Several state food and feed laboratories want a benchtop vial robot to feed their near-infrared analyzer overnight. They buy by tender: the cheapest bid that meets the list wins, and the list asks for ten years of repair by their own technicians with hand tools and ordinary spares. Count on 200 a year. The robot with its racks, without the analyzer, should cost us no more than 7,000 euros to make.

It needs three lift-out racks: at least 24 closed vials of 28 x 55 mm, and at least 65 each of 15 x 45 and 8 x 45. Any rack must work in any place. The robot takes a vial of up to 0.2 kg to the analyzer within 20 s, lands it within 0.5 mm of the same spot each time, and puts it back. The analyzer is given: 16 kg, 364 wide, 422 deep plus 28 for its plug, 238 high. The measuring spot is 34 left of its middle, 122 behind its front and 203 above the bench it stands on. All of it has to fit a bench 750 deep with a wall behind, 1,100 of width and a shelf at 650, and weigh no more than 60 kg loaded. The robot gets one 230 V socket and 150 W.

People reach in while it runs, so it may press down on a hand with 15 N at most, and it needs an input for an external stop. A power cut must not drop the arm or the vial. Vials leak now and then, and a spill must not reach the electrics. EN 61010-1 applies. We're a small instrument shop: one fitter builds each robot from start to finish without a hoist, and there is tooling money only for parts we need by the hundred or that nothing cheaper can make.

# The design

**1. What the bench asks of the arm**

Two 280 mm rack places in front, a third at the rear left and the analyzer on the right fill a base of 950 x 564 mm. With the turning axis at x 422, y 423, the nearest vial is 186 mm away and the farthest 518 mm, whichever rack stands where.

- A gantry would need rails along the whole bench and posts where people lift out racks.
- A column with a sliding arm needs 518 - 186 = 332 mm of stroke, and its tail would swing towards the wall.
- A column with one elbow folds instead. Two links of 280 mm reach 560. The nearest vial needs 2 x acos(186/560) = 141° at the elbow, which gets ±150°.

The first link swings ±165° about straight ahead, so its elbow drum comes no farther back than 423 + 280 x sin 75° + 35 = 728 mm. Software must keep the forearm off the wall.

**2. One height for all caps**

The analyzer stands on a deck at 59 mm and the racks on one at 112 mm. That step keeps the analyzer's lid at 297 mm. Posts of 20 mm under the tall vials and 30 mm under the short ones bring every cap top to 273.5 mm. When the gripper picks there, the link's underside is at 304.5 mm, still 7.5 above the lid. Travelling at 460 mm, a held 55 mm vial passes 77 mm over the lid. The lift has 210 mm of usable stroke.

**3. Holes that need no wrist**

A wrist would add a motor at the far end of the arm. Staggered holes avoid it: in the small racks the neighbours are about 25 mm apart in every direction, so the fingers fit at any angle. Around a 15 mm cap, opened by 2 mm a side, the pads stay at least 3 mm from the next cap. This gives 77 places, or 27 for the large vials. The holes have 0.5 mm of play and a 1 mm lead-in, so a vial finds its hole from 1.25 mm aside.

**4. Turning without costly gears**

Hollow strain-wave units would be compact, but two of them would take a large share of the cost aim. Stepper motors with two toothed belts in series give 3 x 5 = 15:1 on both axes, and belts are ordinary spares. Magnetic rings on the outputs measure the joints themselves.

- Swing: at full reach, arm and vial have about 0.33 kg m². Braking from 75°/s in 0.25 s takes 0.33 x 5.2 = 1.7 N m, and an estimated 2.1 when the elbow brakes too. The drive is rated at 3 N m, and its current is capped there: its peak of 4.5 would push with 4.5/0.186 = 24 N at 186 mm from the axis, where 3 N m push with 16.
- Elbow: the same stop takes an estimated 0.9 N m, which is all of its rating; the peak is 1.3.

The swing runs in two 50 mm bore bearings 57 mm apart, the elbow in two of 25 mm bore 19 mm apart.

**5. A lift that rests on its nut**

A ball screw would run down in a power cut and need a brake. A Tr12x3 screw with a polymer nut holds while friction stays above about 0.09. At 60 mm/s it turns at 20 rev/s.

A nut fixed to the arm would press with the motor's full force. Here the carriage only rests on a plate under it, and the nut can run on by 10 mm. Carriage, link, forearm and gripper weigh an estimated 2.2 kg, or 21.6 N. Springs that carry half of it would leave up to 13 N on a hand, and 15 with a full vial in the gripper, which is no margin. So the two carry 13.6 N, and 11.6 when the nut has run on by 5 mm: that leaves 8 to 10 N on a hand, and 2 N more with a full vial. An optical switch opens after 1.5 mm and the lift backs off.

Upwards nothing gives way. A move needs 21.6 N for the arm, 2 for the vial, 0.6 for the ramp and an estimated 6 for rail and cables, or about 30 N. The motor's current is held to 0.46 A, which gives twice that, 60 to 74 N depending on the screw's friction; 1 A would give up to 160.

At full reach the arm loads the column with about 1.1 kg x 0.5 m + 1.3 kg x 0.17 m, or 7.6 N m. Over rail blocks 44 mm apart that is about 170 N each. An aluminium profile with four ribs carries the rail. Alone it lets the gripper droop about 0.35 mm, of which the vial causes 0.05.

**6. Holding a vial through a power cut**

A worm gearmotor drives two racks from one pinion, so the jaws close evenly. At the rated 10 N a jaw and friction of 0.4, two pads hold 8 N against the 2 N of a 0.2 kg vial. The worm cannot be driven back, and a spring pulls the jaws shut within the gears' play. The TPU pads have a V that centres the cap.

**7. Cables and spills share the middle**

The harness climbs through the hollow hub as coils of 12 turns. Over ±165° they measure 23.4 to 25.1 mm across in a bore of 29. The gripper's cable passes the elbow as a coil of 15.5 turns, at most 16.4 mm across in a bore of 18. In the column a hanging loop follows the lift.

The same opening could let liquid in. A 7 mm collar on the pedestal cover surrounds the turntable, and a drip ring hangs outside it. The cable liner stands 5 mm proud, and foam seals the deck's opening. Mains wiring is clipped apart from signal cables, and the floor pan is earthed.

**8. How 200 a year are made**

- Base: laser-cut and bent stainless and aluminium sheet on aluminium ribs, without tools of its own.
- Joints, carriage and first link: milled or turned 6061; shafts in free-cutting 303.
- Column profiles and forearm tube: extruded 6063; where a die is needed, it is cheap.
- Rack tubs, bands and handles: moulded polypropylene, with glass fibre in the handles, at 600, 600 and 1,200 a year. The walls are 3 mm with 1° of draft.
- Pedestal cover: moulded ABS. At 200 a year it is the hardest tool to justify, but its collar and ridge cannot be folded from sheet.
- Gripper housing, elbow cap, column cap and swing liner: printed PA12, since the numbers do not pay for moulds.
- Bought: motors, belts, small pulleys, bearings, rails, lead screw, sensors, 24 V supply and mains inlet.

**Order of assembly**

1. Floor pan, feet, ribs and skirt; then supply, main board and decks.
2. Column on its turntable and hub, with rail, screw, springs and carriage.
3. Column into the swing bearings; locknut, wheel and belts; this unit onto the deck, screwed through it into the ribs. Its leads are plugged in through the rear hatch.
4. Pedestal cover over the column, drip ring, yoke.
5. Arm with elbow and gripper onto the yoke; leads into the open groove; covers and column shell.
6. Racks, then analyzer.

**Service**

- The rear panel opens the base.
- With the column shell off, drip ring and pedestal cover slide up the column to bare the swing motor's screws.
- The column shell lifts off upwards, so the robot must first come out from under the shelf.
- The link cover bares the elbow belts.

**Check against the brief**

- Vials: met, 27, 77 and 77. Any rack in any place: met, farthest vial 518 of 560 mm.
- 20 s to the analyzer: about 10 s at rated speeds (7 lift, 2.5 swing, the rest grip), plus ramps; to be tested with the lift held to 0.46 A.
- 0.2 kg: to be tested; in a stop the elbow's estimated 0.9 N m uses all of its rating, and only its peak is left in reserve. If it lags, the stop must take longer than 0.25 s.
- Landing within 0.5 mm: to be tested; the ±0.2 expected is a guess until the errors of encoders, bearings and gripper are added up. Putting back: to be tested; the holes catch 1.25 mm.
- Bench: met at 950 wide, 611 deep to the end of the analyzer's plug, 728 to the elbow swung fully back, and 585 high. Only software keeps the forearm off the wall and within the bench's width.
- 60 kg: about 50 estimated without vials, 5.4 more with 27 vials of 0.2 kg and up to 2 for the 154 small ones, taken as solid glass: 57.4, too close for an estimate. To be weighed; above 60, floor pan or decks must get lighter.
- 150 W: 4.5 A at 24 V and 0.5 A at 5 V make about 111 W, about 130 W from the mains at 85 % efficiency; to be tested. The drivers must keep to that, since a 5 A fuse carries more for long.
- 15 N downwards: up to 10 N estimated with an empty gripper and 12 with a 0.2 kg vial; to be tested. The blow of 2.4 kg arriving at 60 mm/s is not in this and has to be worked out; if it passes 15 N, the lift must come down slower. Whether the 8 N that press the arm onto the nut's plate can draw it down against the rail's friction has to be tested too. Sideways, the first link can push with 3/0.186 = 16 N at 186 mm from the swing axis, and harder closer in; upwards the lift reaches an estimated 74 N. The risk assessment must cover both. Both back off when blocked. The force left close to the column has to be measured, and so has the lift's upward force with a new, slippery nut.
- External stop: met, by a terminal at the rear.
- Power cut: the worm holds; the screw does only above a friction of 0.09, which the nut's maker has to confirm, or the lift needs a brake. To be tested with a worn nut, and with a 0.2 kg vial left hanging while the pads creep. Swing and elbow have no brakes and turn freely.
- Spills: to be tested; no IP class is claimed.
- EN 61010-1: to be tested.
- Repair with hand tools: to be tested. Small pulleys are bonded to their shafts and bearings are pressed in, so these need heat or a puller; the swing belts lie deepest. The shafts' flats carry the torque, so the bond is a retaining compound for parts that come off again; whether a hand puller draws them, and can grip the elbow's pulleys, has to be tested before the first bid. Ordinary spares for ten years: not shown; boards, encoder rings and the lead screw's machined ends are special, so a stock or second source must be arranged.
- One fitter, no hoist: met for the robot's units, at most 26 - 18 = 8 kg each; the base, at an estimated 18 kg, is built where it stands. The finished robot, about 26 kg without racks, takes two people to carry; who helps the fitter is still to be agreed with the shop.
- 7,000 euros: not costed; parts and the fitter's hours must be priced before release. Belts, steppers, sheet metal and the missing wrist serve it.
- Tooling: not costed. Moulds are kept to racks, finger pads and pedestal cover.

design.py (build123d, millimetres) builds the pieces and their assembly, and ends with product, the parts list, where each made piece names the folder of its shop programs. Its other words: bodies: what moves as one, the first standing still; joins: how the copies of a body hold; joints: a tree, each at 0 in the pose drawn; after: joints that move first; holds_by: the pair that keeps a setting, or hand, or load; stops: copies that meet at the end of a range; couples: gears, screws, belts and cables; springs: their two ends; cables: drawn only; order: each copy with the way it comes from, and how far; show: about six seconds of the product at work; comes_out: pulls right out; yearly: how many are made in a year; spec: the ratings, loads, sizes and flows of such a product; drives: what moves each axis; tools: tool points with their payload; unit: two parts of one bought reducer or screw. Part 1 of 5:

FILE: design.py
"""Benchtop vial robot: turning column, lift, elbow and gripper, with three racks and a near-infrared analyzer."""

import math
from functools import cache

from build123d import *


CUT, KEEP = Mode.SUBTRACT, Mode.INTERSECT
PITCH = {2: 0.4, 2.5: 0.45, 3: 0.5, 4: 0.7, 5: 0.8, 8: 1.25}
CLEARANCE = {2: 2.4, 2.5: 2.9, 3: 3.4, 4: 4.5, 5: 5.5}
HEADS = {  # diameter, height
    "ISO4762": {2: (3.8, 2), 2.5: (4.5, 2.5), 3: (5.5, 3), 4: (7, 4), 5: (8.5, 5)},
    "ISO7380": {2.5: (4.7, 1.4), 3: (5.7, 1.65), 4: (7.6, 2.2)},
    "ISO10642": {3: (6.72, 1.86), 5: (11.2, 3.1)},
    "TAPPING": {2.2: (4.2, 1.8), 2.9: (5.5, 2.4)},
}
NUTS = {3: (5.5, 2.4), 4: (7, 3.2), 8: (13, 6.8)}  # across flats, height
BEARINGS = {608: (8, 22, 7), 688: (8, 16, 5), 695: (5, 13, 4), 698: (8, 19, 6), 6805: (25, 37, 7), 6810: (50, 65, 7)}
LEAD_IN, PILOT_PLAY, SHAFT_PLAY, FLAT = 0.4, 0.04, 0.01, 0.5
SEAT_GRIP, SHAFT_GRIP = (0.012, 0.02), 0.007  # bearings: N7 in the housing, m5 on the shaft; g5 where a locknut clamps the ring
DOWEL, DOWEL_OUT, DOWEL_PLAY = (4, 10), 4, 0.02  # ISO 2338, pressed into one piece, with a slot in the other
GROOVES = {2: (0.6, 0.78, 8, 0.15), 5: (1.6, 2.2, 6, 0.48)}  # GT2 and HTD 5M: bottom radius, depth, flank angle, tip radius


def square(x, y=None, centre=(0, 0)):
    """Four points, x and y to each side of a centre."""
    return [(centre[0] + i * x, centre[1] + j * (x if y is None else y)) for i in (-1, 1) for j in (-1, 1)]


def polar(radius, angle, centre=(0, 0)):
    return centre[0] + radius * math.cos(math.radians(angle)), centre[1] + radius * math.sin(math.radians(angle))


def circle(diameter, count, start=0, centre=(0, 0)):
    return [polar(diameter / 2, start + k * 360 / count, centre) for k in range(count)]


SWING_AXIS = (422, 423)
LINK_L, FOREARM_L = 280, 280
SWING_ANGLE, ELBOW_ANGLE, ARM_Z = -95.5, 118.5, 460
SWING_TRAVEL, ELBOW_TRAVEL, LIFT_RANGE, GRIP_GAPS = 165, 150, (-192, 22), (4, 32)  # the lift from buffer to buffer; the controller keeps 2 off each

# Base; the origin lies on the bench under its front left corner
BASE_L, BASE_D, BASE_Z, BASE_R = 950, 564, 18, 13.5
HIGH_Z, LOW_Z, STEP_X, STEP_LIP = 112, 59, 596, 21
SHEET_T, DECK_T, RIB_T, SEAM = 1.5, 3, 8, 0.3
PAN_TOP, SKIRT_RETURN, SKIRT_GAP = BASE_Z + SHEET_T, 30, 6
PAN_FRONT, PAN_LIP_Z, STANDOFF_Z = SHEET_T + SKIRT_GAP, 46, 35
HIGH_RIBS_X = (20, 294, 550, STEP_X - SHEET_T - RIB_T / 2)
LOW_RIBS_X = (621, BASE_L - SHEET_T - SKIRT_GAP - RIB_T / 2)
RIB_FOOT_Y, RIB_END_Z, LOW_RIB_END = (70, 282, 494), (36, 92), 56
RIB_WINDOWS_Y, RIB_WINDOW = (92, 222, 352, 482), (106, 52)
HIGH_DECK_Y, LOW_DECK_Y = (40, 262, 548), (114, 220, 476)
STEP_SCREWS = [(y, 99) for y in (63, BASE_D - 63)]
FRONT_STANDOFFS_X, SIDE_STANDOFFS_Y = (90, 380, 660, 860), (160, 420)
PILLARS = [(914, y) for y in (19, BASE_D - 19)]  # on studs that lie flush in the pan, over the feet
FOOT_D, FEET = 52, [(x, y) for x in (36, BASE_L / 2, BASE_L - 36) for y in (36, BASE_D - 36)]
STRIP_X, STRIP_W, STRIP_Z, STRIP_T = 319.5, 31, (24, 108.5), 0.25
KEY_Z, KEY_D, LAMP_Z, LAMP_SIZE = 95, 16, 69, (2.5, 30)
SUPPLY_AT, SUPPLY_SIZE, SUPPLY_HOLES = (355, 250), (97, 159, 30), ((0, -39), (0, 39))
INLET_AT, INLET_CUTOUT, EARTH_AT = (332, 62), (28, 48), (395, 400)
EARTH_TIERS = (PAN_TOP, PAN_TOP + 4.5)  # the inlet's earth lies lowest, under a nut of its own
PANEL_X, PANEL_Z = (284, 560), (23, 102)
HATCH_X, HATCH_Z = (304, 540), (30, 96)  # behind the panel: the way to main board, supply and swing belts
PAN_SCREWS = [(x, y) for x in HIGH_RIBS_X + LOW_RIBS_X for y in RIB_FOOT_Y]
HIGH_DECK_SCREWS = [(x, y) for x in HIGH_RIBS_X[:3] for y in HIGH_DECK_Y]
LOW_DECK_SCREWS = [(LOW_RIBS_X[0], y) for y in LOW_DECK_Y[1:]] + [(LOW_RIBS_X[1], y) for y in LOW_DECK_Y[::2]] + PILLARS
LOCATOR_D, LOCATOR_SEAT, SENSOR_L = 16, 5, 20
RACK_CONE, FOOT_CONE = (14, 8, 24), (7, 12, 10)  # a locator's straight height, tip and whole height
MAINS_D, BUNDLE_D, MAINS_LOOP = 6, 7.5, (INLET_AT[0], 470)
MAINS_CLIPS, SIGNAL_CLIPS = [(321.5, y) for y in (420, 365)], [(420, y) for y in (370, 240)]

# Boards, about their middles; sockets are (x, y, ways, angle): JST XH, and JST PH for the arm's thin leads
BOARD_T, SOCKET_H, FINE_SOCKET_H = 1.6, 9.8, 8
MAIN_BOARD, MAIN_AT, MAIN_HOLES = (160, 100), (455, 512, BASE_Z + 14), [(x, y) for x in (-75, 0, 75) for y in (-45, 42)]
MAIN_SOCKETS = {"power": (-58, -43, 4, 0), "swing": (-36, -43, 9, 0), "ring": (-14, -43, 5, 0), "lift": (18.5, -43, 9, 0),
                "arm": (43, -43, 7, 0), "home": (60, -43, 3, 0), "button": (-73, -26, 5, 90),
                "rack 1": (-73, -8, 3, 90), "rack 2": (-73, 7, 3, 90), "rack 3": (-73, 22, 3, 90)}
PORTS = {"network": (45, 18, 16), "stop": (18, 13, 12)}  # x on the board, width and height of the opening
JACK_PEGS = [(PORTS["network"][0] + x, 40.5) for x in (-5.7, 5.7)]
ARM_BOARD, ARM_HOLES = (46, 76), [(0, -24), (0, 24)]
ARM_SOCKETS = {"bus": (-10, -33, 7, 0), "elbow": (18, -27, 4, 90), "ring": (18, -14, 5, 90), "grip": (18, 1, 6, 90), "touch": (18, 14, 3, 90)}
FINE_WAYS = (3, 4, 5, 6)  # the arm board's PH sockets, whose contacts crimp insulation of 0.5 to 0.9
MOTOR_LEAD, SCREENED_LEAD, ELBOW_LEAD, FINE_LEAD = 3, 3.2, 2.4, 2.2  # diameters of the cables
BUTTON_BOARD, BUTTON_HOLES, BUTTON_Z = (30, 56), [(-10, 23), (10, -23)], 78
BUTTON_SOCKET = (9.5, -4, 5, 90)

# Racks, about the middle of the band's underside
RACK_PITCH, RACK_Z, RACK_HALF, RACK_R, RACK_WALL, DRAFT = 280, 116, 138, 17, 3, 1
RACKS = [((i + 0.5) * RACK_PITCH, 140.5 + j * (RACK_PITCH + 2)) for i, j in ((0, 0), (1, 0), (0, 1))]
BAND_H, TUB_H, TUB_HALF, TUB_HOLE_D, ROOT_R, DRAIN_D = 16, 81, 134.4, 20, 1, 6.5
RACK_POSTS, RACK_FEET, RACK_MAGNET, POST_HOLE = square(70), square(120), (0, 40), 4.3
RACK_LOCATORS, LOCATOR_PLAY, FUNNEL = [(x, -30) for x in (-100, 100)], 0.2, 1.5  # off the middle, so a rack seats one way only
TUB_DIMPLE = (124, -122)  # marks the front right corner
HANDLE_OUT, HANDLE_T, HANDLE_TOP, HANDLE_UNDER, HANDLE_BLEND = 131.5, 12, 40.5, 27, 1.2
HANDLE_TOE, HANDLE_HEEL, HANDLE_KNEE, HANDLE_HOLLOW, HANDLE_SCREW = -15, -41, -47, -59, -30
HANDLE_SCREWS = [(HANDLE_SCREW, HANDLE_T / 2 - HANDLE_OUT), (HANDLE_T / 2 - HANDLE_OUT, HANDLE_SCREW)]
LABEL_AT, LABEL_SIZE, LABEL_SCREWS = (15, -125), (44, 12, 6.5), [(-14, 0), (14, 0)]
PLATE_HALF, PLATE_LOBE, PLATE_STEP, PLATE_SPACERS = 110, 7, 42, square(100, 80)
VIALS = {28: (55, 15), 15: (45, 10), 8: (45, 10)}  # height, height of the cap
VIAL_PLAY, VIAL_LEAD_IN = 0.5, 1
SPIGOT_HOLE, SPIGOT = 4.3, (4.2, 0.7)  # the spacers' ends locate the plates
RACK_VIALS, POST_L, SPACER_L = (28, 8, 15), {28: 20, 15: 30, 8: 30}, {28: 13, 15: 10.5, 8: 10.5}
WIDE_PITCH, CLOSE_PITCH = (41.5, 36), (25.5, 21.5)
WIDE_GRID = [((k - (3 + row % 2) / 2) * WIDE_PITCH[0], (row - 2.5) * WIDE_PITCH[1]) for row in range(6) for k in range(4 + row % 2)]
CLOSE_GRID = [((k - 3.75 + row % 2 / 2) * CLOSE_PITCH[0], (row - 4.5) * CLOSE_PITCH[1])
              for row in range(10) for k in range(8) if (row, k) not in ((0, 0), (1, 7), (8, 0))]
GRIDS = {28: WIDE_GRID, 15: CLOSE_GRID, 8: CLOSE_GRID}

# Analyzer, about the middle of its front, on the deck
ANALYZER_AT, ANALYZER_HALF, ANALYZER_D, ANALYZER_Z, ANALYZER_TOP = (765, 185), 160, 398, 20, 206
ANALYZER_FEET = [(x, y) for y in (15, 328) for x in (-145, 145)]
LID_Y, LID_TOP, LID_HALF = 180, 238, 116
WINDOW_AT, WINDOW_D, WELL_AT, WELL_SIZE = (-50, 98), 158, (90, 112), (80, 100)

# Swing, about its axis on the high deck
PEDESTAL_HALF, PEDESTAL_H, RIDGE_Y, RIDGE_H, PEDESTAL_SCREWS = 138, 85, 98, 122, [(-50, 4), (50, 4)]
SWING_PLATE = (PEDESTAL_HALF - RACK_WALL - 0.2, 112, 8)
SWING_BOLTS = [(x - SWING_AXIS[0], y) for x in HIGH_RIBS_X[1:3] for y in (-100, 0, 100)]
DECK_OPENING, DECK_TIES = (-114, 70, -85, 95), [(-22, -100), (-22, 107)]
GASKET_OUT, GASKET_W, GASKET_T, GASKET_GROOVE = 2.5, 5, 3, 2  # foam round the deck's opening, squeezed by a third
GROMMET_AT, GROMMET_D, GROMMET_HOLES = (-50, 80), 20, [(-3, 0), (3, 0)]
HOUSING_D, HOUSING_SCREWS, SWING_BEARINGS_Z = 78, circle(94, 6), (4, 61)
SWING_NUT_Z, SWING_COLLAR = SWING_BEARINGS_Z[0] - 3, 54.5  # a ring keeps the nut's wide face off the bearing's outer ring
HUB_RELIEF, HUB_THREAD = (47.6, SWING_NUT_Z - 3.5, SWING_NUT_Z + 0.5), 1.5  # diameter, from, to; pitch
HUB_BORE, HUB_PILOT, HUB_TOP, HUB_STEP, HUB_END, HUB_SCREWS, WHEEL_SCREWS = 34, 40, 84, 35, -15, circle(62, 4, 45), circle(41, 4, 45)
HUB_DOWEL, WHEEL_DOWEL, CABLE_BORE = (0, 31), (0, 20.5), 32
LINER_D, LINER_BORE, LINER_FLANGE, LINER_COLLAR, LINER_OUT = CABLE_BORE - 0.4, 29, (37, 1.5), 5, 2
SWING_TEETH, SWING_WHEEL_T = ((20, 60), (15, 75)), 12
SWING_IDLER, SWING_MOTOR = (-88, -50), (-88, 25)
IDLER_D, IDLER_SLIDE, IDLER_SCREWS, IDLER_BEARINGS_Z = 30, 2.5, circle(46, 3, 90), (2, 31)
SLED_T, SLED_SLIDE, SLED_SCREWS = 3, 4, [(0, -32), (-14, 32), (14, 32)]  # about the swing motor
HOUSING_FLANGE_Z, IDLER_FLANGE_Z = [(SWING_PLATE[2], SWING_PLATE[2] + t) for t in (9, 5)]
STOP_R, SWING_HEAD, BUFFER_SIZE, WHEEL_STEP = 53, 41, (12, 14.5), 1
SWING_RING, ELBOW_RING, RING_FLAT, RING_CLIP = (74, 88), (43, 50), 1, (55, 20)
CLIP_T, HARNESS_POST, HARNESS_POST_L = 1.2, (62, -30), 40
SWING_COIL, ELBOW_COIL = (10.5, 12), (6.9, 15.5)  # radius and turns of the coiled cables in the two hollow shafts, in the middle of the range
NEMA17, MOTOR_PILOT = (42, 58, 15.5, 4.5), 22  # width, length, half the hole square, depth of the threads
ROUND_MOTOR, ROUND_PILOT, MOTOR_EARS, EAR_SIZE = (36.5, 20), 16, [(-21.9, 0), (21.9, 0)], (7, 3.5)  # round NEMA 14: diameter and length; an ear's width and height

# Column, about the swing axis on the turntable; x points along the first link
TURNTABLE_D, TURNTABLE_T = 158, 16
DRIP_RING_D, DRIP_BORE, DRIP_SEAT, DRIP_LIP, DRIP_WALL = 170, 154.5, 7, 13, 2  # its seat and the end of its lip lie so far under the top
WELL_D, WELL_WALL, WELL_H = TURNTABLE_D + 2, 2, 7  # the pedestal cover's collar, which the drip ring overhangs
O_RING, O_RING_GROOVE = (150, 2.5), (150.5, -5.2, -1.8)  # squeezed by a fifth
COLUMN_Z = HIGH_Z + HUB_TOP + TURNTABLE_T
COLUMN_X, COLUMN_Y, COLUMN_H, TOP_T, CAP_H, SHELL_R = 43, 65, 366, 5, 7, 3
SPINE_X, SPINE_T, SPINE_RIBS_Y = -20, 8, (-55, -32, 32, 55)
SPINE_ENDS, SPINE_DOWELS = [(-32, y) for y in SPINE_RIBS_Y], [(-24, -44), (-24, 44)]
RAIL_HALF, RAIL_EDGE, SPINE_STOCK = 7.5, (-11, 2), 0.5  # the edge that the rail is pushed against: its far side and height
TOP_REAR, TOP_HALF, TURNTABLE_CLIP = SHEET_T + SEAM - COLUMN_X, COLUMN_Y - SHEET_T - SEAM, (1, -30)  # the shell slides down over the top plate
SHELL_SCREWS = [(y, z) for y in SPINE_RIBS_Y[::3] for z in (40, 320)]
NOSE_X, NOSE_HALF, LIP_X, TEAL_PORT = 65, 17.6, 48, (37.5, 52)
CENTRE_STRIP, NOSE_H, NOSE_SCREWS, STRIP_SCREW_Z = (8, 30), (33, 55), [(35.5, -10), (35.5, 10)], (16, 333)
NOSE_SLOT_X, NOSE_BACK, NOSE_SHOULDER = NOSE_X - CENTRE_STRIP[0] - 0.1, 31.5, COLUMN_X - 2.2
RAIL_Z, RAIL_HOLES_Z = (50, 348), range(59, 340, 40)  # MGN15 rail
LIFT_BLOCKS_Z, LIFT_BLOCK_HOLES, LIFT_BUFFERS = (262, 306), square(12.5, 10), [(10.5, 43), (10.5, 355)]
SPINE_CLIPS, CLIP_POST_L = [(-47, 110), (-47, 180)], 22
CARRIAGE_X, CARRIAGE_Z, NUT_ARM_Z, NUT_ARM_HALF = (SPINE_X + 16, 12), (241, 333), (321, 343), (15, 20.5)
CARRIER_T, CARRIER_HALF, NUT_HOLE, FLOAT = 5, (15, 18.5), 20.6, 10  # the arm only rests on the nut's carrier, which can run on by FLOAT
FLOAT_PINS, FLOAT_SPRINGS = [(8.5, 14.5), (-8.5, -14.5)], [(-8.5, 14.5), (8.5, -14.5)]
FLOAT_PIN, FLOAT_SPRING = (4, 16, 7, 3), (7, 18)  # shoulder and head of a pin, and a spring as fitted: diameters and lengths
TOUCH_SIZE, TOUCH_Z, TOUCH_SCREWS, VANE_AT, VANE = (6, 13.4, 16), 324, [(-4, 12), (4, 12)], (18, 0), (2, 12)  # slotted optical switch and its pin
LIFT_AXIS, LIFT_LEAD, LIFT_MOTOR_Z, LIFT_BEARINGS_Z = (10, 38), 3, 60, (98, 104)
RETAINER_T, RETAINER_HALF, RETAINER_SCREWS = 2, 12.4, square(9.3)
FLOATING_SEAT = BEARINGS[688][1] + 0.02  # the top bearing slides in it as screw and spine grow
BRACKET_SCREWS, NUT_SCREWS = square(16.5, 14, (LIFT_AXIS[1], 90)), circle(26, 4, 45)
HOME_AT, HOME_GAP, ARM_BOARD_AT, CAP_SCREWS_Y = (-22.5, 355), 1, (4, -21, 284), (-43, 43)
FLAG_T, FLAG_HALF, FLAG_Z, FLAG_SCREWS = 2, 6, (324, 342), [(HOME_AT[0], z) for z in (328, 336)]
HOME_X = CARRIAGE_X[0] - FLAG_T - HOME_GAP - SENSOR_L

# First link, about the swing axis at its underside
LINK_HALF, LINK_H, LINK_WALL, LINK_ROOT, DRUM_D, ROOF_Z = 22, 34, 2.5, 83, 70, 28
YOKE_NECK, YOKE_BAR, YOKE_SCREWS_Z, TONGUE_END, TONGUE_TOP = 14, LIP_X + 0.7, (16, 27), 115, 22
TONGUE_SCREWS, YOKE_GROOVE, YOKE_BEND, OVAL_SIZE, LINK_OVAL = square(10, 9.5, (98.5, 0)), 10, 7.5, (21, 12.5), (95, 17)
YOKE_COVER_SCREWS, LEDGE_X = [(22, 0), (75, 0)], CARRIAGE_X[1] + 3
ELBOW_TEETH, ELBOW_IDLER_X, ELBOW_MOTOR_X = ((16, 48), (16, 80)), LINK_L - 79.4, LINK_L - 136.5
MOTOR_PLATE_Z, MOTOR_PLATE_T, MOTOR_PLATE_HALF, MOTOR_PLATE_SCREWS, MOTOR_SLIDE = 10.3, 2, (25.5, 19.2), square(18.5, 15.5), 5
MOTOR_ROOF = MOTOR_PLATE_Z + MOTOR_PLATE_T + ROUND_MOTOR[1] + 0.3
BLOCK_X, BLOCK_Z, BLOCK_SCREWS = (LINK_L - 90, LINK_L - 46), 19, square(10, 3.2, (LINK_L - 60, 25.2))
ELBOW_IDLER_BEARINGS_Z, BLOCK_SLIDE = (BLOCK_Z, BLOCK_Z + 7), 3  # an eccentric pushes the block along its slots to tension the second belt
ECCENTRIC_D, ECCENTRIC_FLATS, ECCENTRIC_Z = 9, 7, BLOCK_Z - 4
COVER_SCREWS = [(95, 0), *[polar(31, a, (LINK_L, 0)) for a in (-70, 70)]]
CARTRIDGE_D, CARTRIDGE_SCREWS, CARTRIDGE_FLANGE_Z, ELBOW_BEARINGS_Z = 42, circle(49, 4, 45), (LINK_H, LINK_H + 4), (21, 40)
ELBOW_WHEEL_Z, ELBOW_HEAD, ELBOW_STOP_R, SHAFT_FLAT = (10.5, 18.5), 26.5, 32, 11.5
SHAFT_RELIEF, SHAFT_THREAD, SHAFT_FLAT_END, WHEEL_RECESS_Z = (22.7, 16.5, 19), 1.5, ELBOW_BEARINGS_Z[0] + 0.5, 16
SHAFT_END, SHAFT_BORE, ELBOW_COLLAR, LINK_CLIPS_X = 9, 20, 28.5, (BLOCK_X[0] - 4, BLOCK_X[0] + 24)
SHAFT_LINER, COIL_LEDGE, COIL_LEDGE_SCREWS, COIL_CLIP = (18, 45), (27, 8.4), [(29.5, -4), (29.5, 4)], (15.5, -15)  # bore and length; x and z
TOWER_L, TOWER_TIP, TOWER_NECK_H, TOWER_H, ELBOW_CAP_H = 64, 46, 22.5, 29, 6.5
TOWER_SCREWS, ELBOW_CAP_SCREWS = [(-50.5, 0), (-60, 0)], [(-46, -15), (-46, 15)]

# Forearm, about the elbow axis at its underside
FORE_Z, FORE_HALF, FORE_H, TUBE_WALL, DRUM_H = LINK_H + 1, 20, 20, 2, 26.5
TUBE_X, FORE_TONGUE, FORE_OVAL = (78, 317), 106, (91, 10)
FORE_TONGUE_SCREWS = square(8.5, 11, (92.5, 0))  # draw the tube's floor up against the tongue
FORE_FLANGE_Z, FORE_SCREWS, FORE_PILOT = 17, circle(33, 4, 45), 25
FORE_DOWEL, FORE_DOWEL_SIZE, FORE_CLIP = (-16.5, 0), (3, 6), (6, -24.5)

# Gripper, about the grip centre at the forearm's underside
HOUSING_X, HOUSING_HALF, HOUSING_Z, HOUSING_WALL = (-104, 39), 25, -37, 1.8
TUBE_CUT, FRAME_T, FRAME_SCREWS, HOUSING_PILLARS = -39, 6, [(-29, 6), (31, 6)], [(-82, 13), (-82, -13), (20, -14)]
GRIP_RAIL_X, GRIP_RAIL_HOLES, GRIP_BLOCK_HOLES = (-38, 38), range(-30, 31, 15), square(4, 6)  # MGN7 rail
GRIP_MODULE, PINION_TEETH, PINION_X, GEAR_MOTOR_SCREWS = 0.8, 24, -48, (-7, 7)
JAW_FACE, JAW_T, JAW_HALF, JAW_TOP, JAW_END, BLOCK_X0 = 17.9, 9, 3.75, -14, -53, 22.85  # the pads are squeezed 0.2 on the cap
JAW_PAD_T, RACK_H, RACK_BACK, RACK_SCREWS, RACK_TAILS = 6, 5, 16.8, [(-4, 13.8), (4, 13.8)], (-81, -43)
GRIP_BLOCK_HALF, JAW_EDGE, SADDLE_PLAY, SADDLE_L = 8.5, (1.2, 1.2), 0.05, 10  # an edge's width and height
FINGER_T, FINGER_Z, FINGER_SCREWS_Z, PAD_T, PAD_H = 1.5, (-80, -38), (-42, -49), 3, 14
PAD_V, GEAR_BOX = (3.4, 35), (9.5, 12)  # half width and slope of a pad's V; half width and height of the worm box
PAD_HALF, PAD_TOE = 4.25, (2, 1.5)  # the toe wraps the blade's end: its reach behind the pad, and its height
SPRING_POSTS, SPRING_D, HELD_VIAL_Z = [(-36, 13.5), (BLOCK_X0, 13.5)], 5, -121

# Frames of the units
SWING = Pos(*SWING_AXIS, HIGH_Z)
TURNED = SWING * Rot(Z=SWING_ANGLE)
COLUMN = TURNED * Pos(Z=COLUMN_Z - HIGH_Z)
ARM = TURNED * Pos(Z=ARM_Z - HIGH_Z)
ELBOW = ARM * Pos(LINK_L, 0, 0)
FORE = ELBOW * Pos(Z=FORE_Z) * Rot(Z=ELBOW_ANGLE)
GRIP = FORE * Pos(FOREARM_L, 0, 0)
JAWS = [GRIP * Rot(Z=a) * Pos(BLOCK_X0, 0, 0) for a in (0, 180)]
ANALYZER = Pos(*ANALYZER_AT, LOW_Z)
RACK_FRAMES = [Pos(x, y, RACK_Z) for x, y in RACKS]
MAIN = Pos(*MAIN_AT)
ARM_PCB = COLUMN * Pos(*ARM_BOARD_AT) * Rot(X=90)
BUTTON_PCB = Pos(STRIP_X, PAN_FRONT + BOARD_T, BUTTON_Z) * Rot(X=90)
SIDES = {"+z": (0, 0, 0), "-z": (180, 0, 0), "+x": (0, 90, 0), "-x": (0, -90, 0), "+y": (-90, 0, 0), "-y": (90, 0, 0)}


# Features


def on(side, level, points):
    """Places on a face that looks toward side; each point gives the two other coordinates."""
    k = "xyz".index(side[1])
    return [Location((*p[:k], level, *p[k:]), SIDES[side]) for p in points]


def both(half, points):
    """The same places on the two faces at y = -half and +half."""
    return on("-y", -half, points) + on("+y", half, points)


def block(x0, x1, y0, y1, z0, z1, mode=Mode.ADD):
    with Locations((min(x0, x1), min(y0, y1), min(z0, z1))):
        Box(abs(x1 - x0), abs(y1 - y0), abs(z1 - z0), align=Align.MIN, mode=mode)


def rod(d, z0, z1, points=((0, 0),), mode=Mode.ADD):
    with Locations(*[(x, y, (z0 + z1) / 2) for x, y in points]):
        Cylinder(d / 2, abs(z1 - z0), mode=mode)


def outline(*corners):
    """A sketch through corners (u, v), or (u, v, radius) where the corner is rounded."""
    with BuildSketch() as sketch:
        turn = sum(a[0] * b[1] - a[1] * b[0] for a, b in zip(corners, corners[1:] + corners[:1]))
        Polygon(*[c[:2] for c in corners[::1 if turn > 0 else -1]], align=None)
        for u, v, *radius in corners:
            if any(radius):
                fillet(sketch.vertices().sort_by_distance((u, v, 0))[0], radius[0])
    return sketch.sketch


def rounded(u0, u1, v0, v1, radius):
    return outline((u0, v0, radius), (u1, v0, radius), (u1, v1, radius), (u0, v1, radius))


def mirrored(*corners):
    """An outline that is symmetric about v = 0, from the corners of one side."""
    return outline(*corners, *[(u, -v, *r) for u, v, *r in corners[::-1]])


def slot(length, width, at=(0, 0), angle=0):
    with BuildSketch() as sketch:
        with Locations(at):
            SlotOverall(length, width, rotation=angle)
    return sketch.sketch


def prism(sketch, start, end, mode=Mode.ADD, along="z", taper=0):
    """Extrudes a sketch along an axis; the sketch's u and v are the two other axes in their order."""
    plane = {"z": Plane.XY.offset(start), "y": Plane.XZ.offset(-start), "x": Plane.YZ.offset(start)}[along]
    extrude(plane * sketch, (start - end) if along == "y" else (end - start), taper=taper, mode=mode)


def drafted(half_x, half_y, radius, z0, z1, lean=DRAFT, mode=Mode.ADD, centre=(0, 0)):
    """A rounded box whose walls lean in from z0 to z1."""
    inset = abs(z1 - z0) * math.tan(math.radians(lean))
    x, y = centre
    loft([Pos(x, y, z) * rounded(-half_x + k, half_x - k, -half_y + k, half_y - k, radius - k) for z, k in ((z0, 0), (z1, inset))], ruled=True, mode=mode)


def revolved(*profile, mode=Mode.ADD):
    """Turns corners (diameter, z), or (diameter, z, chamfer), about the z axis."""
    with BuildSketch(Plane.XZ) as sketch:
        add(outline(*[(d / 2, z) for d, z, *_ in profile]))
        for d, z, *size in profile:
            if size:
                chamfer(sketch.vertices().sort_by_distance((d / 2, z, 0))[0], size[0])
    revolve(sketch.sketch, Axis.Z, mode=mode)


def holes(places, d, depth):
    with Locations(*places):
        Cylinder(d / 2, depth, align=(Align.CENTER, Align.CENTER, Align.MAX), mode=CUT)


def tapped(places, size, depth):
    """Blind threads, with the core drilled on under the tap."""
    holes(places, size, depth)
    holes(places, size - PITCH[size], depth + 3 * PITCH[size])


def reamed(places, d, depth, drilled):
    """Pin holes, with the drill's hole running on under the reamer."""
    holes(places, d, depth)
    holes(places, d - 0.2, drilled)


def counterbored(places, size, depth, sunk):
    holes(places, CLEARANCE[size], depth)
    holes(places, math.ceil(HEADS["ISO4762"][size][0] + 0.5), sunk)


def countersunk(places, size, depth):
    holes(places, CLEARANCE[size], depth)
    head = HEADS["ISO10642"][size][0] / 2
    with Locations(*places):
        Cone(0, head, head, align=(Align.CENTER, Align.CENTER, Align.MAX), mode=CUT)


def seat_d(bearing):
    """A bearing's seat in aluminium, N7."""
    outside = BEARINGS[bearing][1]
    return outside - SEAT_GRIP[outside > 30]


def seats(places, d, depth, lead_in=LEAD_IN):
    """Bores with a lead-in."""
    holes(places, d, depth)
    with Locations(*places):
        Cone(d / 2, d / 2 + lead_in, lead_in, align=(Align.CENTER, Align.CENTER, Align.MAX), mode=CUT)


def dowel_holes(places):
    holes(places, DOWEL[0], DOWEL[1] - DOWEL_OUT)


def dowel_slot(at, angle, d=DOWEL[0]):
    """Holds a dowel across its length only, so that it clocks a piece without fighting the pilot."""
    return slot(d + 1.5, d + DOWEL_PLAY, at, angle)


def pitch_d(teeth, pitch):
    return teeth * pitch / math.pi


def tip_d(teeth, pitch):
    """A toothed pulley's outside diameter: GT2 or HTD 5M."""
    return round(pitch_d(teeth, pitch) - {2: 0.51, 5: 1.14}[pitch], 2)


def groove_flank(teeth, pitch):
    """One side of the groove that lies on the x axis: its bottom, both ends of the flank, the middle of the tip's round, and the rim."""
    (r, depth, angle, tip), rim = GROOVES[pitch], tip_d(teeth, pitch) / 2
    centre = (rim - depth + r, 0)
    foot, beside = polar(r, 90 + angle, centre), polar(r + tip, 90 + angle, centre)
    ahead = Vector(beside).dot(Vector(polar(1, angle)))
    flank = math.sqrt(ahead ** 2 + (rim - tip) ** 2 - math.hypot(*beside) ** 2) - ahead
    corner = polar(flank, angle, beside)
    out = math.degrees(math.atan2(corner[1], corner[0]))
    return (rim - depth, 0), foot, polar(flank, angle, foot), polar(tip, (angle - 90 + out) / 2, corner), polar(rim, out)


def groove_sides(teeth, pitch, k):
    """Both sides of the k-th groove, the clockwise one first."""
    a = 360 * k / teeth
    return [[polar(side * v, a + 90, polar(u, a)) for u, v in groove_flank(teeth, pitch)] for side in (-1, 1)]


@cache
def pulley_section(teeth, pitch):
    with BuildSketch() as sketch:
        with BuildLine():
            for k in range(teeth):
                sides = groove_sides(teeth, pitch, k)
                ThreePointArc(sides[0][1], sides[0][0], sides[1][1])
                for _, foot, top, corner, rim in sides:
                    Line(foot, top)
                    ThreePointArc(top, corner, rim)
                ThreePointArc(sides[1][-1], polar(tip_d(teeth, pitch) / 2, 360 * (k + 0.5) / teeth), groove_sides(teeth, pitch, k + 1)[0][-1])
        make_face()
    return sketch.sketch


def d_section(d, flat, angle=0):
    """A round with one flat, which lies flat from the centre."""
    with BuildSketch() as sketch:
        Circle(d / 2)
        with Locations(polar(flat + d / 2, angle)):
            Rectangle(d, d, angle, mode=CUT)
    return sketch.sketch


def ring_pilot(ring, angle, play=PILOT_PLAY):
    """The flat clocks an encoder ring: it faces the read head in the middle of the joint's range."""
    return d_section(ring[0] - play, (ring[0] - play) / 2 - RING_FLAT, angle)


# Base


def base_outline(inset=0):
    return rounded(inset, BASE_L - inset, inset, BASE_D - inset, BASE_R - inset)


def port_openings(y0, y1, margin):
    """Ways out at the rear for the network socket, the stop input and the mains inlet."""
    for x, width, height in PORTS.values():
        x, z = MAIN_AT[0] + x, MAIN_AT[2] + BOARD_T
        prism(rounded(x - width / 2, x + width / 2, z, z + height, 1), y0, y1, CUT, "y")
    (x, z), (width, height) = INLET_AT, INLET_CUTOUT
    prism(rounded(x - width / 2 - margin, x + width / 2 + margin, z - height / 2 - margin, z + height / 2 + margin, 1), y0, y1, CUT, "y")


@cache
def make_floor_pan():
    """Stainless pan with a lip at the front and the stepped rear wall."""
    t, front, rear, top = SHEET_T, PAN_FRONT, BASE_D, HIGH_Z - DECK_T
    left, right, edge = SKIRT_RETURN + SEAM, BASE_L - SKIRT_RETURN - SEAM, 2
    with BuildPart() as part:
        prism(outline((front, PAN_LIP_Z), (front, BASE_Z, 2 * t), (rear, BASE_Z, 2 * t), (rear, top), (rear - t, top),
                      (rear - t, PAN_TOP, t), (front + t, PAN_TOP, t), (front + t, PAN_LIP_Z)), 0, BASE_L, along="x")
        prism(outline((left, 0), (right, 0), (right, 16, 2), (BASE_L - edge, 16, 2), (BASE_L - edge, rear - 14, 2), (right, rear - 14, 2), (right, rear),
                      (left, rear), (left, rear - 14, 2), (edge, rear - 14, 2), (edge, 16, 2), (left, 16, 2)), BASE_Z, top, KEEP)
        block(STEP_X - t - SEAM, BASE_L, rear - t, rear, LOW_Z - DECK_T, top, CUT)
        holes(on("+z", PAN_TOP, PAN_SCREWS), CLEARANCE[4], t)
        holes(on("+z", PAN_TOP, FEET), 9, t)
        holes(on("+z", PAN_TOP, [(SUPPLY_AT[0] + x, SUPPLY_AT[1] + y) for x, y in SUPPLY_HOLES]), CLEARANCE[3], t)
        holes(on("+z", PAN_TOP, [(MAIN_AT[0] + x, MAIN_AT[1] + y) for x, y in MAIN_HOLES]), 4.2, t)
        holes(on("+z", PAN_TOP, [EARTH_AT, *PILLARS]), 4, t)
        holes(on("+z", PAN_TOP, MAINS_CLIPS + SIGNAL_CLIPS), 3, t)
        holes(on("-y", front, [(x, STANDOFF_Z) for x in FRONT_STANDOFFS_X]), 4, t)
        holes(on("+y", rear, [(x, z) for x in HIGH_RIBS_X[1:3] for z in RIB_END_Z]), CLEARANCE[4], t)
        prism(rounded(*HATCH_X, *HATCH_Z, 6), rear - t, rear, CUT, "y")
    return part.part


@cache
def make_high_rib():
    front, rear, top, h = BASE_R, BASE_D - SHEET_T, HIGH_Z - DECK_T, RIB_T / 2
    middle = (PAN_TOP + top) / 2
    with BuildPart() as part:
        prism(outline((front, PAN_TOP, 3), (rear, PAN_TOP, 3), (rear, top, 1), (front, top, 1)), -h, h, along="x")
        for y in RIB_WINDOWS_Y:
            prism(rounded(y - RIB_WINDOW[0] / 2, y + RIB_WINDOW[0] / 2, middle - RIB_WINDOW[1] / 2, middle + RIB_WINDOW[1] / 2, 12), -h, h, CUT, "x")
        tapped(on("-z", PAN_TOP, [(0, y) for y in RIB_FOOT_Y]), 4, 10)
        tapped(on("+z", top, [(0, y) for y in HIGH_DECK_Y]), 3, 7)
        tapped(on("+z", top, [(0, SWING_AXIS[1] + y) for _, y in SWING_BOLTS[:3]]), 4, 11)
        tapped(on("+y", rear, [(0, z) for z in RIB_END_Z]), 4, 10)
        holes(on("+x", h, STEP_SCREWS), 3, RIB_T)
    return part.part


@cache
def make_low_rib():
    top, h = LOW_Z - DECK_T, RIB_T / 2
    with BuildPart() as part:
        prism(rounded(LOW_RIB_END, BASE_D - LOW_RIB_END, PAN_TOP, top, 1), -h, h, along="x")
        tapped(on("-z", PAN_TOP, [(0, y) for y in RIB_FOOT_Y]), 4, 10)
        tapped(on("+z", top, [(0, y) for y in LOW_DECK_Y]), 3, 7)
        holes(on("+x", h, [(y, STANDOFF_Z) for y in SIDE_STANDOFFS_Y]), 4, RIB_T)
    return part.part


@cache
def make_pillar():
    """Carries a corner of the low deck."""
    h = LOW_Z - DECK_T - PAN_TOP
    with BuildPart() as part:
        revolved((0, 0), (10, 0, LEAD_IN), (10, h, LEAD_IN), (0, h))
        tapped(on("-z", 0, [(0, 0)]), 4, 10)
        tapped(on("+z", h, [(0, 0)]), 3, 7)
    return part.part


@cache
def make_skirt():
    """One white strip round the left, front and right, stepped down under the analyzer."""
    top, low, lip = HIGH_Z - DECK_T, LOW_Z - DECK_T, STEP_X - STEP_LIP - SEAM
    with BuildPart() as part:
        prism(base_outline(), BASE_Z, top)
        prism(base_outline(inset=SHEET_T), BASE_Z, top, CUT)
        block(SKIRT_RETURN, BASE_L - SKIRT_RETURN, BASE_D - SHEET_T, BASE_D, BASE_Z, top, CUT)
        prism(outline((lip, top), (lip, LOW_Z, 3), (lip + 7, LOW_Z), (lip + 7, low), (BASE_L, low), (BASE_L, top)), 0, BASE_D, CUT, "y")
        holes(on("+y", BASE_D, [(HIGH_RIBS_X[0], z) for z in RIB_END_Z]), CLEARANCE[4], SHEET_T)
        holes(on("-y", 0, [(STRIP_X, KEY_Z)]), KEY_D, SHEET_T)
        prism(slot(LAMP_SIZE[1] + 2, LAMP_SIZE[0] + 2, (STRIP_X, LAMP_Z), 90), 0, SHEET_T, CUT, "y")
    return part.part


@cache
def make_step_cover():
    top, lip, t = HIGH_Z - DECK_T, STEP_X - STEP_LIP, SHEET_T
    with BuildPart() as part:
        prism(outline((lip, 0), (STEP_X, 0, BASE_R), (STEP_X, BASE_D), (STEP_X - t, BASE_D), (STEP_X - t, t, BASE_R - t), (lip, t)), LOW_Z + SEAM, top)
        prism(outline((lip, LOW_Z + SEAM, 3), (STEP_X, LOW_Z + SEAM), (STEP_X, top), (lip, top)), 0, BASE_D, KEEP, "y")
        holes(on("+x", STEP_X, STEP_SCREWS), CLEARANCE[3], SHEET_T)
    return part.part


def deck_opening(grown=0):
    x0, x1, y0, y1 = DECK_OPENING
    return rounded(x0 - grown, x1 + grown, y0 - grown, y1 + grown, 12 + grown)


@cache
def make_high_deck():
    x, y = SWING_AXIS
    with BuildPart() as part:
        prism(outline((0, 0, BASE_R), (STEP_X, 0, BASE_R), (STEP_X, BASE_D, 2), (0, BASE_D, BASE_R)), -DECK_T, 0)
        prism(Pos(x, y) * deck_opening(), -DECK_T, 0, CUT)
        countersunk(on("+z", 0, HIGH_DECK_SCREWS), 3, DECK_T)
        holes(on("+z", 0, [(x + u, y + v) for u, v in SWING_BOLTS]), CLEARANCE[4], DECK_T)
        holes(on("+z", 0, [(x + u, y + v) for u, v in DECK_TIES]), 4, DECK_T)
        holes(on("+z", 0, [(x + u, y + v) for x, y in RACKS for u, v in RACK_LOCATORS]), 3, DECK_T)
        holes(on("+z", 0, [(x + RACK_MAGNET[0], y + RACK_MAGNET[1]) for x, y in RACKS]), 8, DECK_T)
    return part.part


@cache
def make_low_deck():
    ear, left = STEP_X - STEP_LIP + 7, STEP_X - SHEET_T + SEAM
    with BuildPart() as part:
        prism(outline((ear, 0), (BASE_L, 0, BASE_R), (BASE_L, BASE_D, BASE_R), (left, BASE_D), (left, 8, 1), (ear, 8, 1)), -DECK_T, 0)
        countersunk(on("+z", 0, LOW_DECK_SCREWS), 3, DECK_T)
        holes(on("+z", 0, [(ANALYZER_AT[0] + x, ANALYZER_AT[1] + y) for x, y in ANALYZER_FEET[1::2]]), 3, DECK_T)
    return part.part


@cache
def make_socket_panel():
    with BuildPart() as part:
        prism(rounded(*PANEL_X, *PANEL_Z, 4), 0, SHEET_T, along="y")
        port_openings(0, SHEET_T, 0.1)
        holes(on("+y", SHEET_T, [(x, z) for x in HIGH_RIBS_X[1:3] for z in RIB_END_Z]), CLEARANCE[4], SHEET_T)
    return part.part


@cache
def make_button_strip():
    """Teal film over the power key, with a window for the status lamp."""
    with BuildPart() as part:
        prism(rounded(-STRIP_W / 2, STRIP_W / 2, *STRIP_Z, 1), -STRIP_T, 0, along="y")
        prism(slot(LAMP_SIZE[1], LAMP_SIZE[0], (0, LAMP_Z), 90), -STRIP_T, 0, CUT, "y")
    return part.part


@cache
def make_light_guide():
    with BuildPart() as part:
        prism(slot(LAMP_SIZE[1] + 1.8, LAMP_SIZE[0] + 1.8, angle=90), 0, 3, along="y")
    return part.part


def locator(straight, tip, height):
    with BuildPart() as part:
        revolved((CLEARANCE[3], 0), (LOCATOR_D, 0, LEAD_IN), (LOCATOR_D, straight), (tip, height), (6.5, height), (6.5, LOCATOR_SEAT), (CLEARANCE[3], LOCATOR_SEAT))
    return part.part


@cache
def make_locator():
    """Cone that finds a rack from 5 aside and holds it until it is lifted by 10."""
    return locator(*RACK_CONE)


@cache
def make_foot_locator():
    """Cone that centres a foot of the analyzer."""
    return locator(*FOOT_CONE)


def bare_board(size, mounts):
    with BuildPart() as part:
        prism(rounded(-size[0] / 2, size[0] / 2, -size[1] / 2, size[1] / 2, 2), 0, BOARD_T)
        holes(on("+z", BOARD_T, mounts), 3.2, BOARD_T)
    return part.part


@cache
def make_main_board():
    return bare_board(MAIN_BOARD, MAIN_HOLES + JACK_PEGS)


@cache
def make_arm_board():
    return bare_board(ARM_BOARD, ARM_HOLES)


@cache
def make_button_board():
    return bare_board(BUTTON_BOARD, BUTTON_HOLES)


# Racks


def edges_at(part, z):
    return part.edges().filter_by(lambda edge: abs(edge.center().Z - z) < 0.01)


def moulded_holes(points, d, z0, z1):
    """Holes that widen from z0 to z1, for the core pins' draft."""
    with Locations(*[Pos(x, y, z0) * Rot(X=0 if z1 > z0 else 180) for x, y in points]):
        Cone(d / 2, d / 2 + abs(z1 - z0) * math.tan(math.radians(DRAFT)), abs(z1 - z0), align=(Align.CENTER, Align.CENTER, Align.MIN), mode=CUT)


@cache
def tub_skin():
    with BuildPart() as part:
        drafted(TUB_HALF, TUB_HALF, RACK_R - 3, RACK_WALL + 0.5, TUB_H)
        fillet(part.edges().group_by(Axis.Z)[-1], 2)
        with Locations((*TUB_DIMPLE, TUB_H)):
            Cone(1.5, 2, 0.8, align=(Align.CENTER, Align.CENTER, Align.MAX), mode=CUT)
    return part.part


@cache
def make_rack_tub():
    under = TUB_H - RACK_WALL
    with BuildPart() as part:
        add(tub_skin())
        drafted(TUB_HALF - RACK_WALL, TUB_HALF - RACK_WALL, RACK_R - 3 - RACK_WALL, RACK_WALL + 0.5, under, mode=CUT)
        fillet(edges_at(part, under), ROOT_R)
        rod(TUB_HOLE_D, under, TUB_H, mode=CUT)
        moulded_holes(RACK_POSTS, POST_HOLE, TUB_H, under)
        moulded_holes([(k * x, k * y) for x, y in HANDLE_SCREWS for k in (1, -1)], CLEARANCE[3], TUB_H, under)
        moulded_holes([(LABEL_AT[0] + x, LABEL_AT[1] + y) for x, y in LABEL_SCREWS], CLEARANCE[3], TUB_H, under)
    return part.part


@cache
def band_skin():
    foot = RACK_Z - HIGH_Z
    with BuildPart() as part:
        drafted(RACK_HALF, RACK_HALF, RACK_R, BAND_H, 0)
        fillet(part.edges().group_by(Axis.Z)[0], 2)
        with Locations(*[(x, y, -foot / 2) for x, y in RACK_POSTS + RACK_FEET]):
            Cone(7.8, 8, foot)
        moulded_holes(RACK_POSTS + RACK_FEET, 11.5, 0, -foot)
        mouth = LOCATOR_D + LOCATOR_PLAY + 2 * FUNNEL
        with Locations((*RACK_LOCATORS[0], FUNNEL / 2)):
            Cone(mouth / 2, mouth / 2 - FUNNEL, FUNNEL, mode=CUT)
        prism(slot(mouth + 3, mouth, RACK_LOCATORS[1]), 0, FUNNEL, CUT, taper=45)
    return part.part


@cache
def make_rack_band():
    """Teal tray that shuts the tub from below, with ring feet under the posts and the corners, and a hole and a slot for the locators."""
    with BuildPart() as part:
        add(band_skin())
        drafted(RACK_HALF - RACK_WALL, RACK_HALF - RACK_WALL, RACK_R - RACK_WALL, BAND_H, RACK_WALL, mode=CUT)
        fillet(edges_at(part, RACK_WALL), ROOT_R)
        moulded_holes(RACK_POSTS, POST_HOLE, 0, RACK_WALL)
        moulded_holes([RACK_MAGNET], CLEARANCE[3], 0, RACK_WALL)
        moulded_holes(RACK_LOCATORS[:1], LOCATOR_D + LOCATOR_PLAY, FUNNEL, RACK_WALL)
        prism(slot(LOCATOR_D + LOCATOR_PLAY + 3, LOCATOR_D + LOCATOR_PLAY, RACK_LOCATORS[1]), FUNNEL, RACK_WALL, CUT, taper=-DRAFT)
        rod(DRAIN_D, 0, RACK_WALL, mode=CUT)
    return part.part


def handle_plan(inset, end):
    a, b = -HANDLE_OUT + inset, -HANDLE_OUT + HANDLE_T - inset
    return outline((a, a, 13 - inset), (end, a), (end, b), (b, b, 2 + inset), (b, end), (a, end))


@cache
def handle_ridge(inset=0):
    """All that lies under the handle's top and its two slopes."""
    far, shift = -RACK_HALF - 40, inset * 0.5
    side = outline((far, 0), (HANDLE_TOE - inset - shift, 0), (HANDLE_KNEE - shift, HANDLE_TOP - inset, 6 - inset), (far, HANDLE_TOP - inset))
    with BuildPart() as part:
        prism(side, far, 0, along="y")
        prism(side, far, 0, KEEP, "x")
    return part.part


@cache
def handle_hollow():
    """The room for the hand."""
    far = -RACK_HALF - 40
    side = outline((far, 0), (HANDLE_HEEL, 0), (HANDLE_HOLLOW, HANDLE_UNDER, 6), (far, HANDLE_UNDER))
    with BuildPart() as part:
        prism(side, far, 0, along="y")
        prism(side, far, 0, KEEP, "x")
    return part.part


@cache
def handle_skin():
    with BuildPart() as part:
        prism(handle_plan(0, 0), 0, HANDLE_TOP, taper=DRAFT)
        add(handle_ridge(), mode=KEEP)
        top = part.faces().filter_by(lambda face: face.normal_at().Z > 0.1)
        sides = part.faces().filter_by(lambda face: abs(face.normal_at().Z) < 0.1)
        fillet([edge for edge in top.edges() if edge in sides.edges()], HANDLE_BLEND)
    return part.part


@cache
def make_rack_handle():
    """A bow round one corner of the tub, cored out from below."""
    with BuildPart() as core:
        prism(handle_plan(RACK_WALL, HANDLE_SCREW - 2.5), 0, HANDLE_TOP, taper=DRAFT)
        add(handle_ridge(RACK_WALL), mode=KEEP)
        fillet(core.edges().filter_by(lambda edge: edge.bounding_box().max.Z > 1), ROOT_R)
        for centre in ((HANDLE_SCREW + 6, HANDLE_SCREWS[0][1]), (HANDLE_SCREWS[0][1], HANDLE_SCREW + 6)):
            drafted(3, 3, 1, 0, 12, centre=centre)
        add(handle_ridge(RACK_WALL), mode=KEEP)
    with BuildPart() as part:
        add(handle_skin())
        add(handle_hollow(), mode=CUT)
        add(core.part, mode=CUT)
        moulded_holes(HANDLE_SCREWS, 2.1, 13, 0)
    return part.part


@cache
def make_label_holder():
    """Profile with a slot for the rack's name card."""
    length, _, h = LABEL_SIZE
    with BuildPart() as part:
        prism(label_section(), -length / 2, length / 2, along="x")
        holes(on("-z", 0, LABEL_SCREWS), 3, h - 2)
    return part.part


def label_section():
    w, h = LABEL_SIZE[1] / 2, LABEL_SIZE[2]
    return outline((-w, 0, 0.5), (w, 0, 0.5), (w, h, 1), (w - 2.5, h), (w - 2.5, h - 1), (w - 1.5, h - 1), (w - 1.5, h - 2),
                   (1.5 - w, h - 2), (1.5 - w, h - 1), (2.5 - w, h - 1), (2.5 - w, h), (-w, h, 1))

def plate_outline():
    """Square, with a lobe at the two corners that have no handle."""
    h, lobe = PLATE_HALF, PLATE_HALF + PLATE_LOBE
    half = [(-h, -h + 4, 12), (PLATE_STEP, -h + 4, 2), (PLATE_STEP, -lobe, 2), (h, -lobe, 22)]
    return outline(*half, *[(-x, -y, r) for x, y, r in half])


def guide_plate(vial):
    with BuildPart() as part:
        prism(plate_outline(), 0, SHEET_T)
        seats(on("+z", SHEET_T, GRIDS[vial]), vial + VIAL_PLAY, SHEET_T, VIAL_LEAD_IN)
        holes(on("+z", SHEET_T, PLATE_SPACERS), SPIGOT_HOLE, SHEET_T)
    return part.part


@cache
def make_guide_plate_28():
    return guide_plate(28)


@cache
def make_guide_plate_15():
    return guide_plate(15)


@cache
def make_guide_plate_8():
    return guide_plate(8)


@cache
def make_floor_plate():
    with BuildPart() as part:
        prism(plate_outline(), 0, SHEET_T)
        holes(on("+z", SHEET_T, RACK_POSTS), 4, SHEET_T)
        holes(on("+z", SHEET_T, PLATE_SPACERS), SPIGOT_HOLE, SHEET_T)
    return part.part


def sleeve(d, bore, length, edge=0.3):
    with BuildPart() as part:
        revolved((bore, 0), (d, 0, edge), (d, length, edge), (bore, length))
    return part.part


def stepped_sleeve(d, bore, z0, z1, end):
    """A sleeve with a smaller end, given by diameter and length, beyond each face."""
    with BuildPart() as part:
        revolved((bore, z0 - end[1]), (end[0], z0 - end[1]), (end[0], z0), (d, z0, 0.3), (d, z1, 0.3), (end[0], z1), (end[0], z1 + end[1]), (bore, z1 + end[1]))
    return part.part


@cache
def make_short_post():
    return sleeve(10, 4, POST_L[28])


@cache
def make_long_post():
    with BuildPart() as part:
        add(sleeve(10, 4 - PITCH[4], POST_L[8]))
        holes(on("-z", 0, [(0, 0)]) + on("+z", POST_L[8], [(0, 0)]), 4, 10)
    return part.part


@cache
def make_long_spacer():
    return stepped_sleeve(8, 3.2, 0, SPACER_L[28], SPIGOT)


@cache
def make_short_spacer():
    return stepped_sleeve(8, 3.2, 0, SPACER_L[8], SPIGOT)


# Swing


def pedestal_body(inset):
    half, radius = PEDESTAL_HALF - inset, RACK_R - inset
    with BuildPart() as part:
        drafted(half, half, radius, 0, RIDGE_H - inset)
        prism(outline((-half, 0), (half, 0), (half, RIDGE_H - inset), (RIDGE_Y + 6 + inset, RIDGE_H - inset, 6 - inset),
                      (RIDGE_Y + inset, PEDESTAL_H - inset, 3 + inset), (-half, PEDESTAL_H - inset)), -half, half, KEEP, "x")
        rim = part.edges().filter_by(lambda edge: edge.bounding_box().min.Z > 1 and max(abs(edge.center().X), abs(edge.center().Y)) > half - RACK_R)
        fillet(rim, RACK_WALL + ROOT_R - inset)
    return part.part


@cache
def pedestal_skin():
    lean = 2 * WELL_H * math.tan(math.radians(DRAFT))
    with BuildPart() as part:
        add(pedestal_body(0))
        revolved((0, PEDESTAL_H), (WELL_D + 2 * WELL_WALL + lean, PEDESTAL_H), (WELL_D + 2 * WELL_WALL, PEDESTAL_H + WELL_H), (0, PEDESTAL_H + WELL_H))
    return part.part


@cache
def make_pedestal_cover():
    """As high as the rack tubs, with a ridge behind the column, and a collar round the turntable that keeps spills out."""
    with BuildPart() as part:
        add(pedestal_skin())
        add(pedestal_body(RACK_WALL), mode=CUT)
        moulded_holes([(0, 0)], WELL_D, PEDESTAL_H + WELL_H, PEDESTAL_H - RACK_WALL)
        holes(on("-x", -PEDESTAL_HALF, PEDESTAL_SCREWS) + on("+x", PEDESTAL_HALF, PEDESTAL_SCREWS), 4, RACK_WALL + 1)
    return part.part


@cache
def make_swing_plate():
    x, y, t = SWING_PLATE
    with BuildPart() as part:
        prism(rounded(-x, x, -y, y, 6), 0, t)
        seats(on("+z", t, [(0, 0)]), HOUSING_D, t)
        prism(slot(IDLER_D + IDLER_SLIDE, IDLER_D + 0.1, SWING_IDLER, math.degrees(math.atan(SWING_IDLER[1] / SWING_IDLER[0]))), 0, t, CUT)  # tensions the second belt
        prism(Pos(*SWING_MOTOR) * rounded(-20, 20, -23, 23, 6.5), 0, t, CUT)
        holes(on("+z", t, [(SWING_MOTOR[0] + u, SWING_MOTOR[1] + v) for u, v in SLED_SCREWS]), 4, t)
        holes(on("+z", t, SWING_BOLTS + DECK_TIES), CLEARANCE[4], t)
        prism(deck_opening(GASKET_OUT + GASKET_W + 0.5) - deck_opening(GASKET_OUT - 0.5), 0, GASKET_GROOVE, CUT)
        holes(on("+z", t, HOUSING_SCREWS + [(0, STOP_R)]), 5, t)
        holes(on("+z", t, [(SWING_IDLER[0] + u, SWING_IDLER[1] + v) for u, v in IDLER_SCREWS]), 4, t)
        holes(on("+z", t, [RING_CLIP, HARNESS_POST]), 3, t)
        holes(on("+z", t, [(SWING_HEAD + 3, v) for v in (-6.5, 6.5)]), 2, t)
        holes(on("+z", t, [GROMMET_AT]), GROMMET_D, t)
        tapped(on("-x", -x, PEDESTAL_SCREWS) + on("+x", x, PEDESTAL_SCREWS), 3, 8)
    return part.part


@cache
def make_deck_gasket():
    """Closed-cell foam in the swing plate's groove: what the racks drain onto the deck stays out of the base."""
    with BuildPart() as part:
        prism(deck_opening(GASKET_OUT + GASKET_W) - deck_opening(GASKET_OUT), 0, GASKET_T)
    return part.part


@cache
def make_motor_sled():
    """Carries the swing motor. Its slots tension the first belt, and their screws face up, clear of the turntable."""
    with BuildPart() as part:
        prism(rounded(-22, 22, -40, 40, 4), 0, SLED_T)
        rod(MOTOR_PILOT + 0.3, 0, SLED_T, mode=CUT)
        holes(on("-z", 0, square(NEMA17[2])), CLEARANCE[3], SLED_T)
        for at in SLED_SCREWS:
            prism(slot(CLEARANCE[4] + SLED_SLIDE, CLEARANCE[4], at, 90), 0, SLED_T, CUT)
    return part.part


def shoulder_d(bearing):
    """A housing's bore between its two seats."""
    return BEARINGS[bearing][1] - 3


def bearing_sleeve(bearing, levels, outside, flange_d, flange_z, screws, hole):
    """A flanged housing with a bearing seat at each end."""
    seat, width = seat_d(bearing), BEARINGS[bearing][2]
    z0, z1, shoulder, pilot = levels[0], levels[1] + width, shoulder_d(bearing), outside - PILOT_PLAY
    with BuildPart() as part:
        revolved((seat, z0, LEAD_IN), (pilot, z0, LEAD_IN), (pilot, flange_z[0]), (flange_d, flange_z[0], LEAD_IN), (flange_d, flange_z[1], LEAD_IN),
                 (outside, flange_z[1]), (outside, z1, LEAD_IN), (seat, z1, LEAD_IN), (seat, levels[1]), (shoulder, levels[1]), (shoulder, z0 + width), (seat, z0 + width))
        holes(on("+z", flange_z[1], screws), hole, flange_z[1] - flange_z[0])
    return part.part


@cache
def make_swing_housing():
    return bearing_sleeve(6810, SWING_BEARINGS_Z, HOUSING_D, 106, HOUSING_FLANGE_Z, HOUSING_SCREWS, CLEARANCE[5])


@cache
def make_idler_housing():
    return bearing_sleeve(608, IDLER_BEARINGS_Z, IDLER_D, 58, IDLER_FLANGE_Z, IDLER_SCREWS, 4 + IDLER_SLIDE)


@cache
def make_swing_hub():
    """Hollow for the harness; the thread at its lower end is M50x1.5 for the locknut."""
    seat, shoulder_z, flange_z = BEARINGS[6810][0] - SHAFT_PLAY, SWING_BEARINGS_Z[1] + BEARINGS[6810][2], HUB_TOP - 8
    root, low, high = HUB_RELIEF
    with BuildPart() as part:
        revolved((HUB_BORE, HUB_END, LEAD_IN), (seat, HUB_END, 1), (seat, low), (root, low), (root, high), (seat, high),
                 (seat, shoulder_z), (SWING_COLLAR, shoulder_z), (SWING_COLLAR, flange_z), (76, flange_z, LEAD_IN), (76, HUB_TOP, LEAD_IN),
                 (HUB_PILOT - PILOT_PLAY, HUB_TOP), (HUB_PILOT - PILOT_PLAY, HUB_TOP + 3, LEAD_IN), (CABLE_BORE, HUB_TOP + 3, LEAD_IN),
                 (CABLE_BORE, HUB_STEP), (HUB_BORE, HUB_STEP - 2))
        holes(on("+z", HUB_TOP, HUB_SCREWS), 5, HUB_TOP - flange_z)
        tapped(on("-z", HUB_END, WHEEL_SCREWS), 4, 10)
        holes(on("+z", HUB_TOP, [HUB_DOWEL]), DOWEL[0], HUB_TOP - flange_z)
        dowel_holes(on("-z", HUB_END, [WHEEL_DOWEL]))
    return part.part
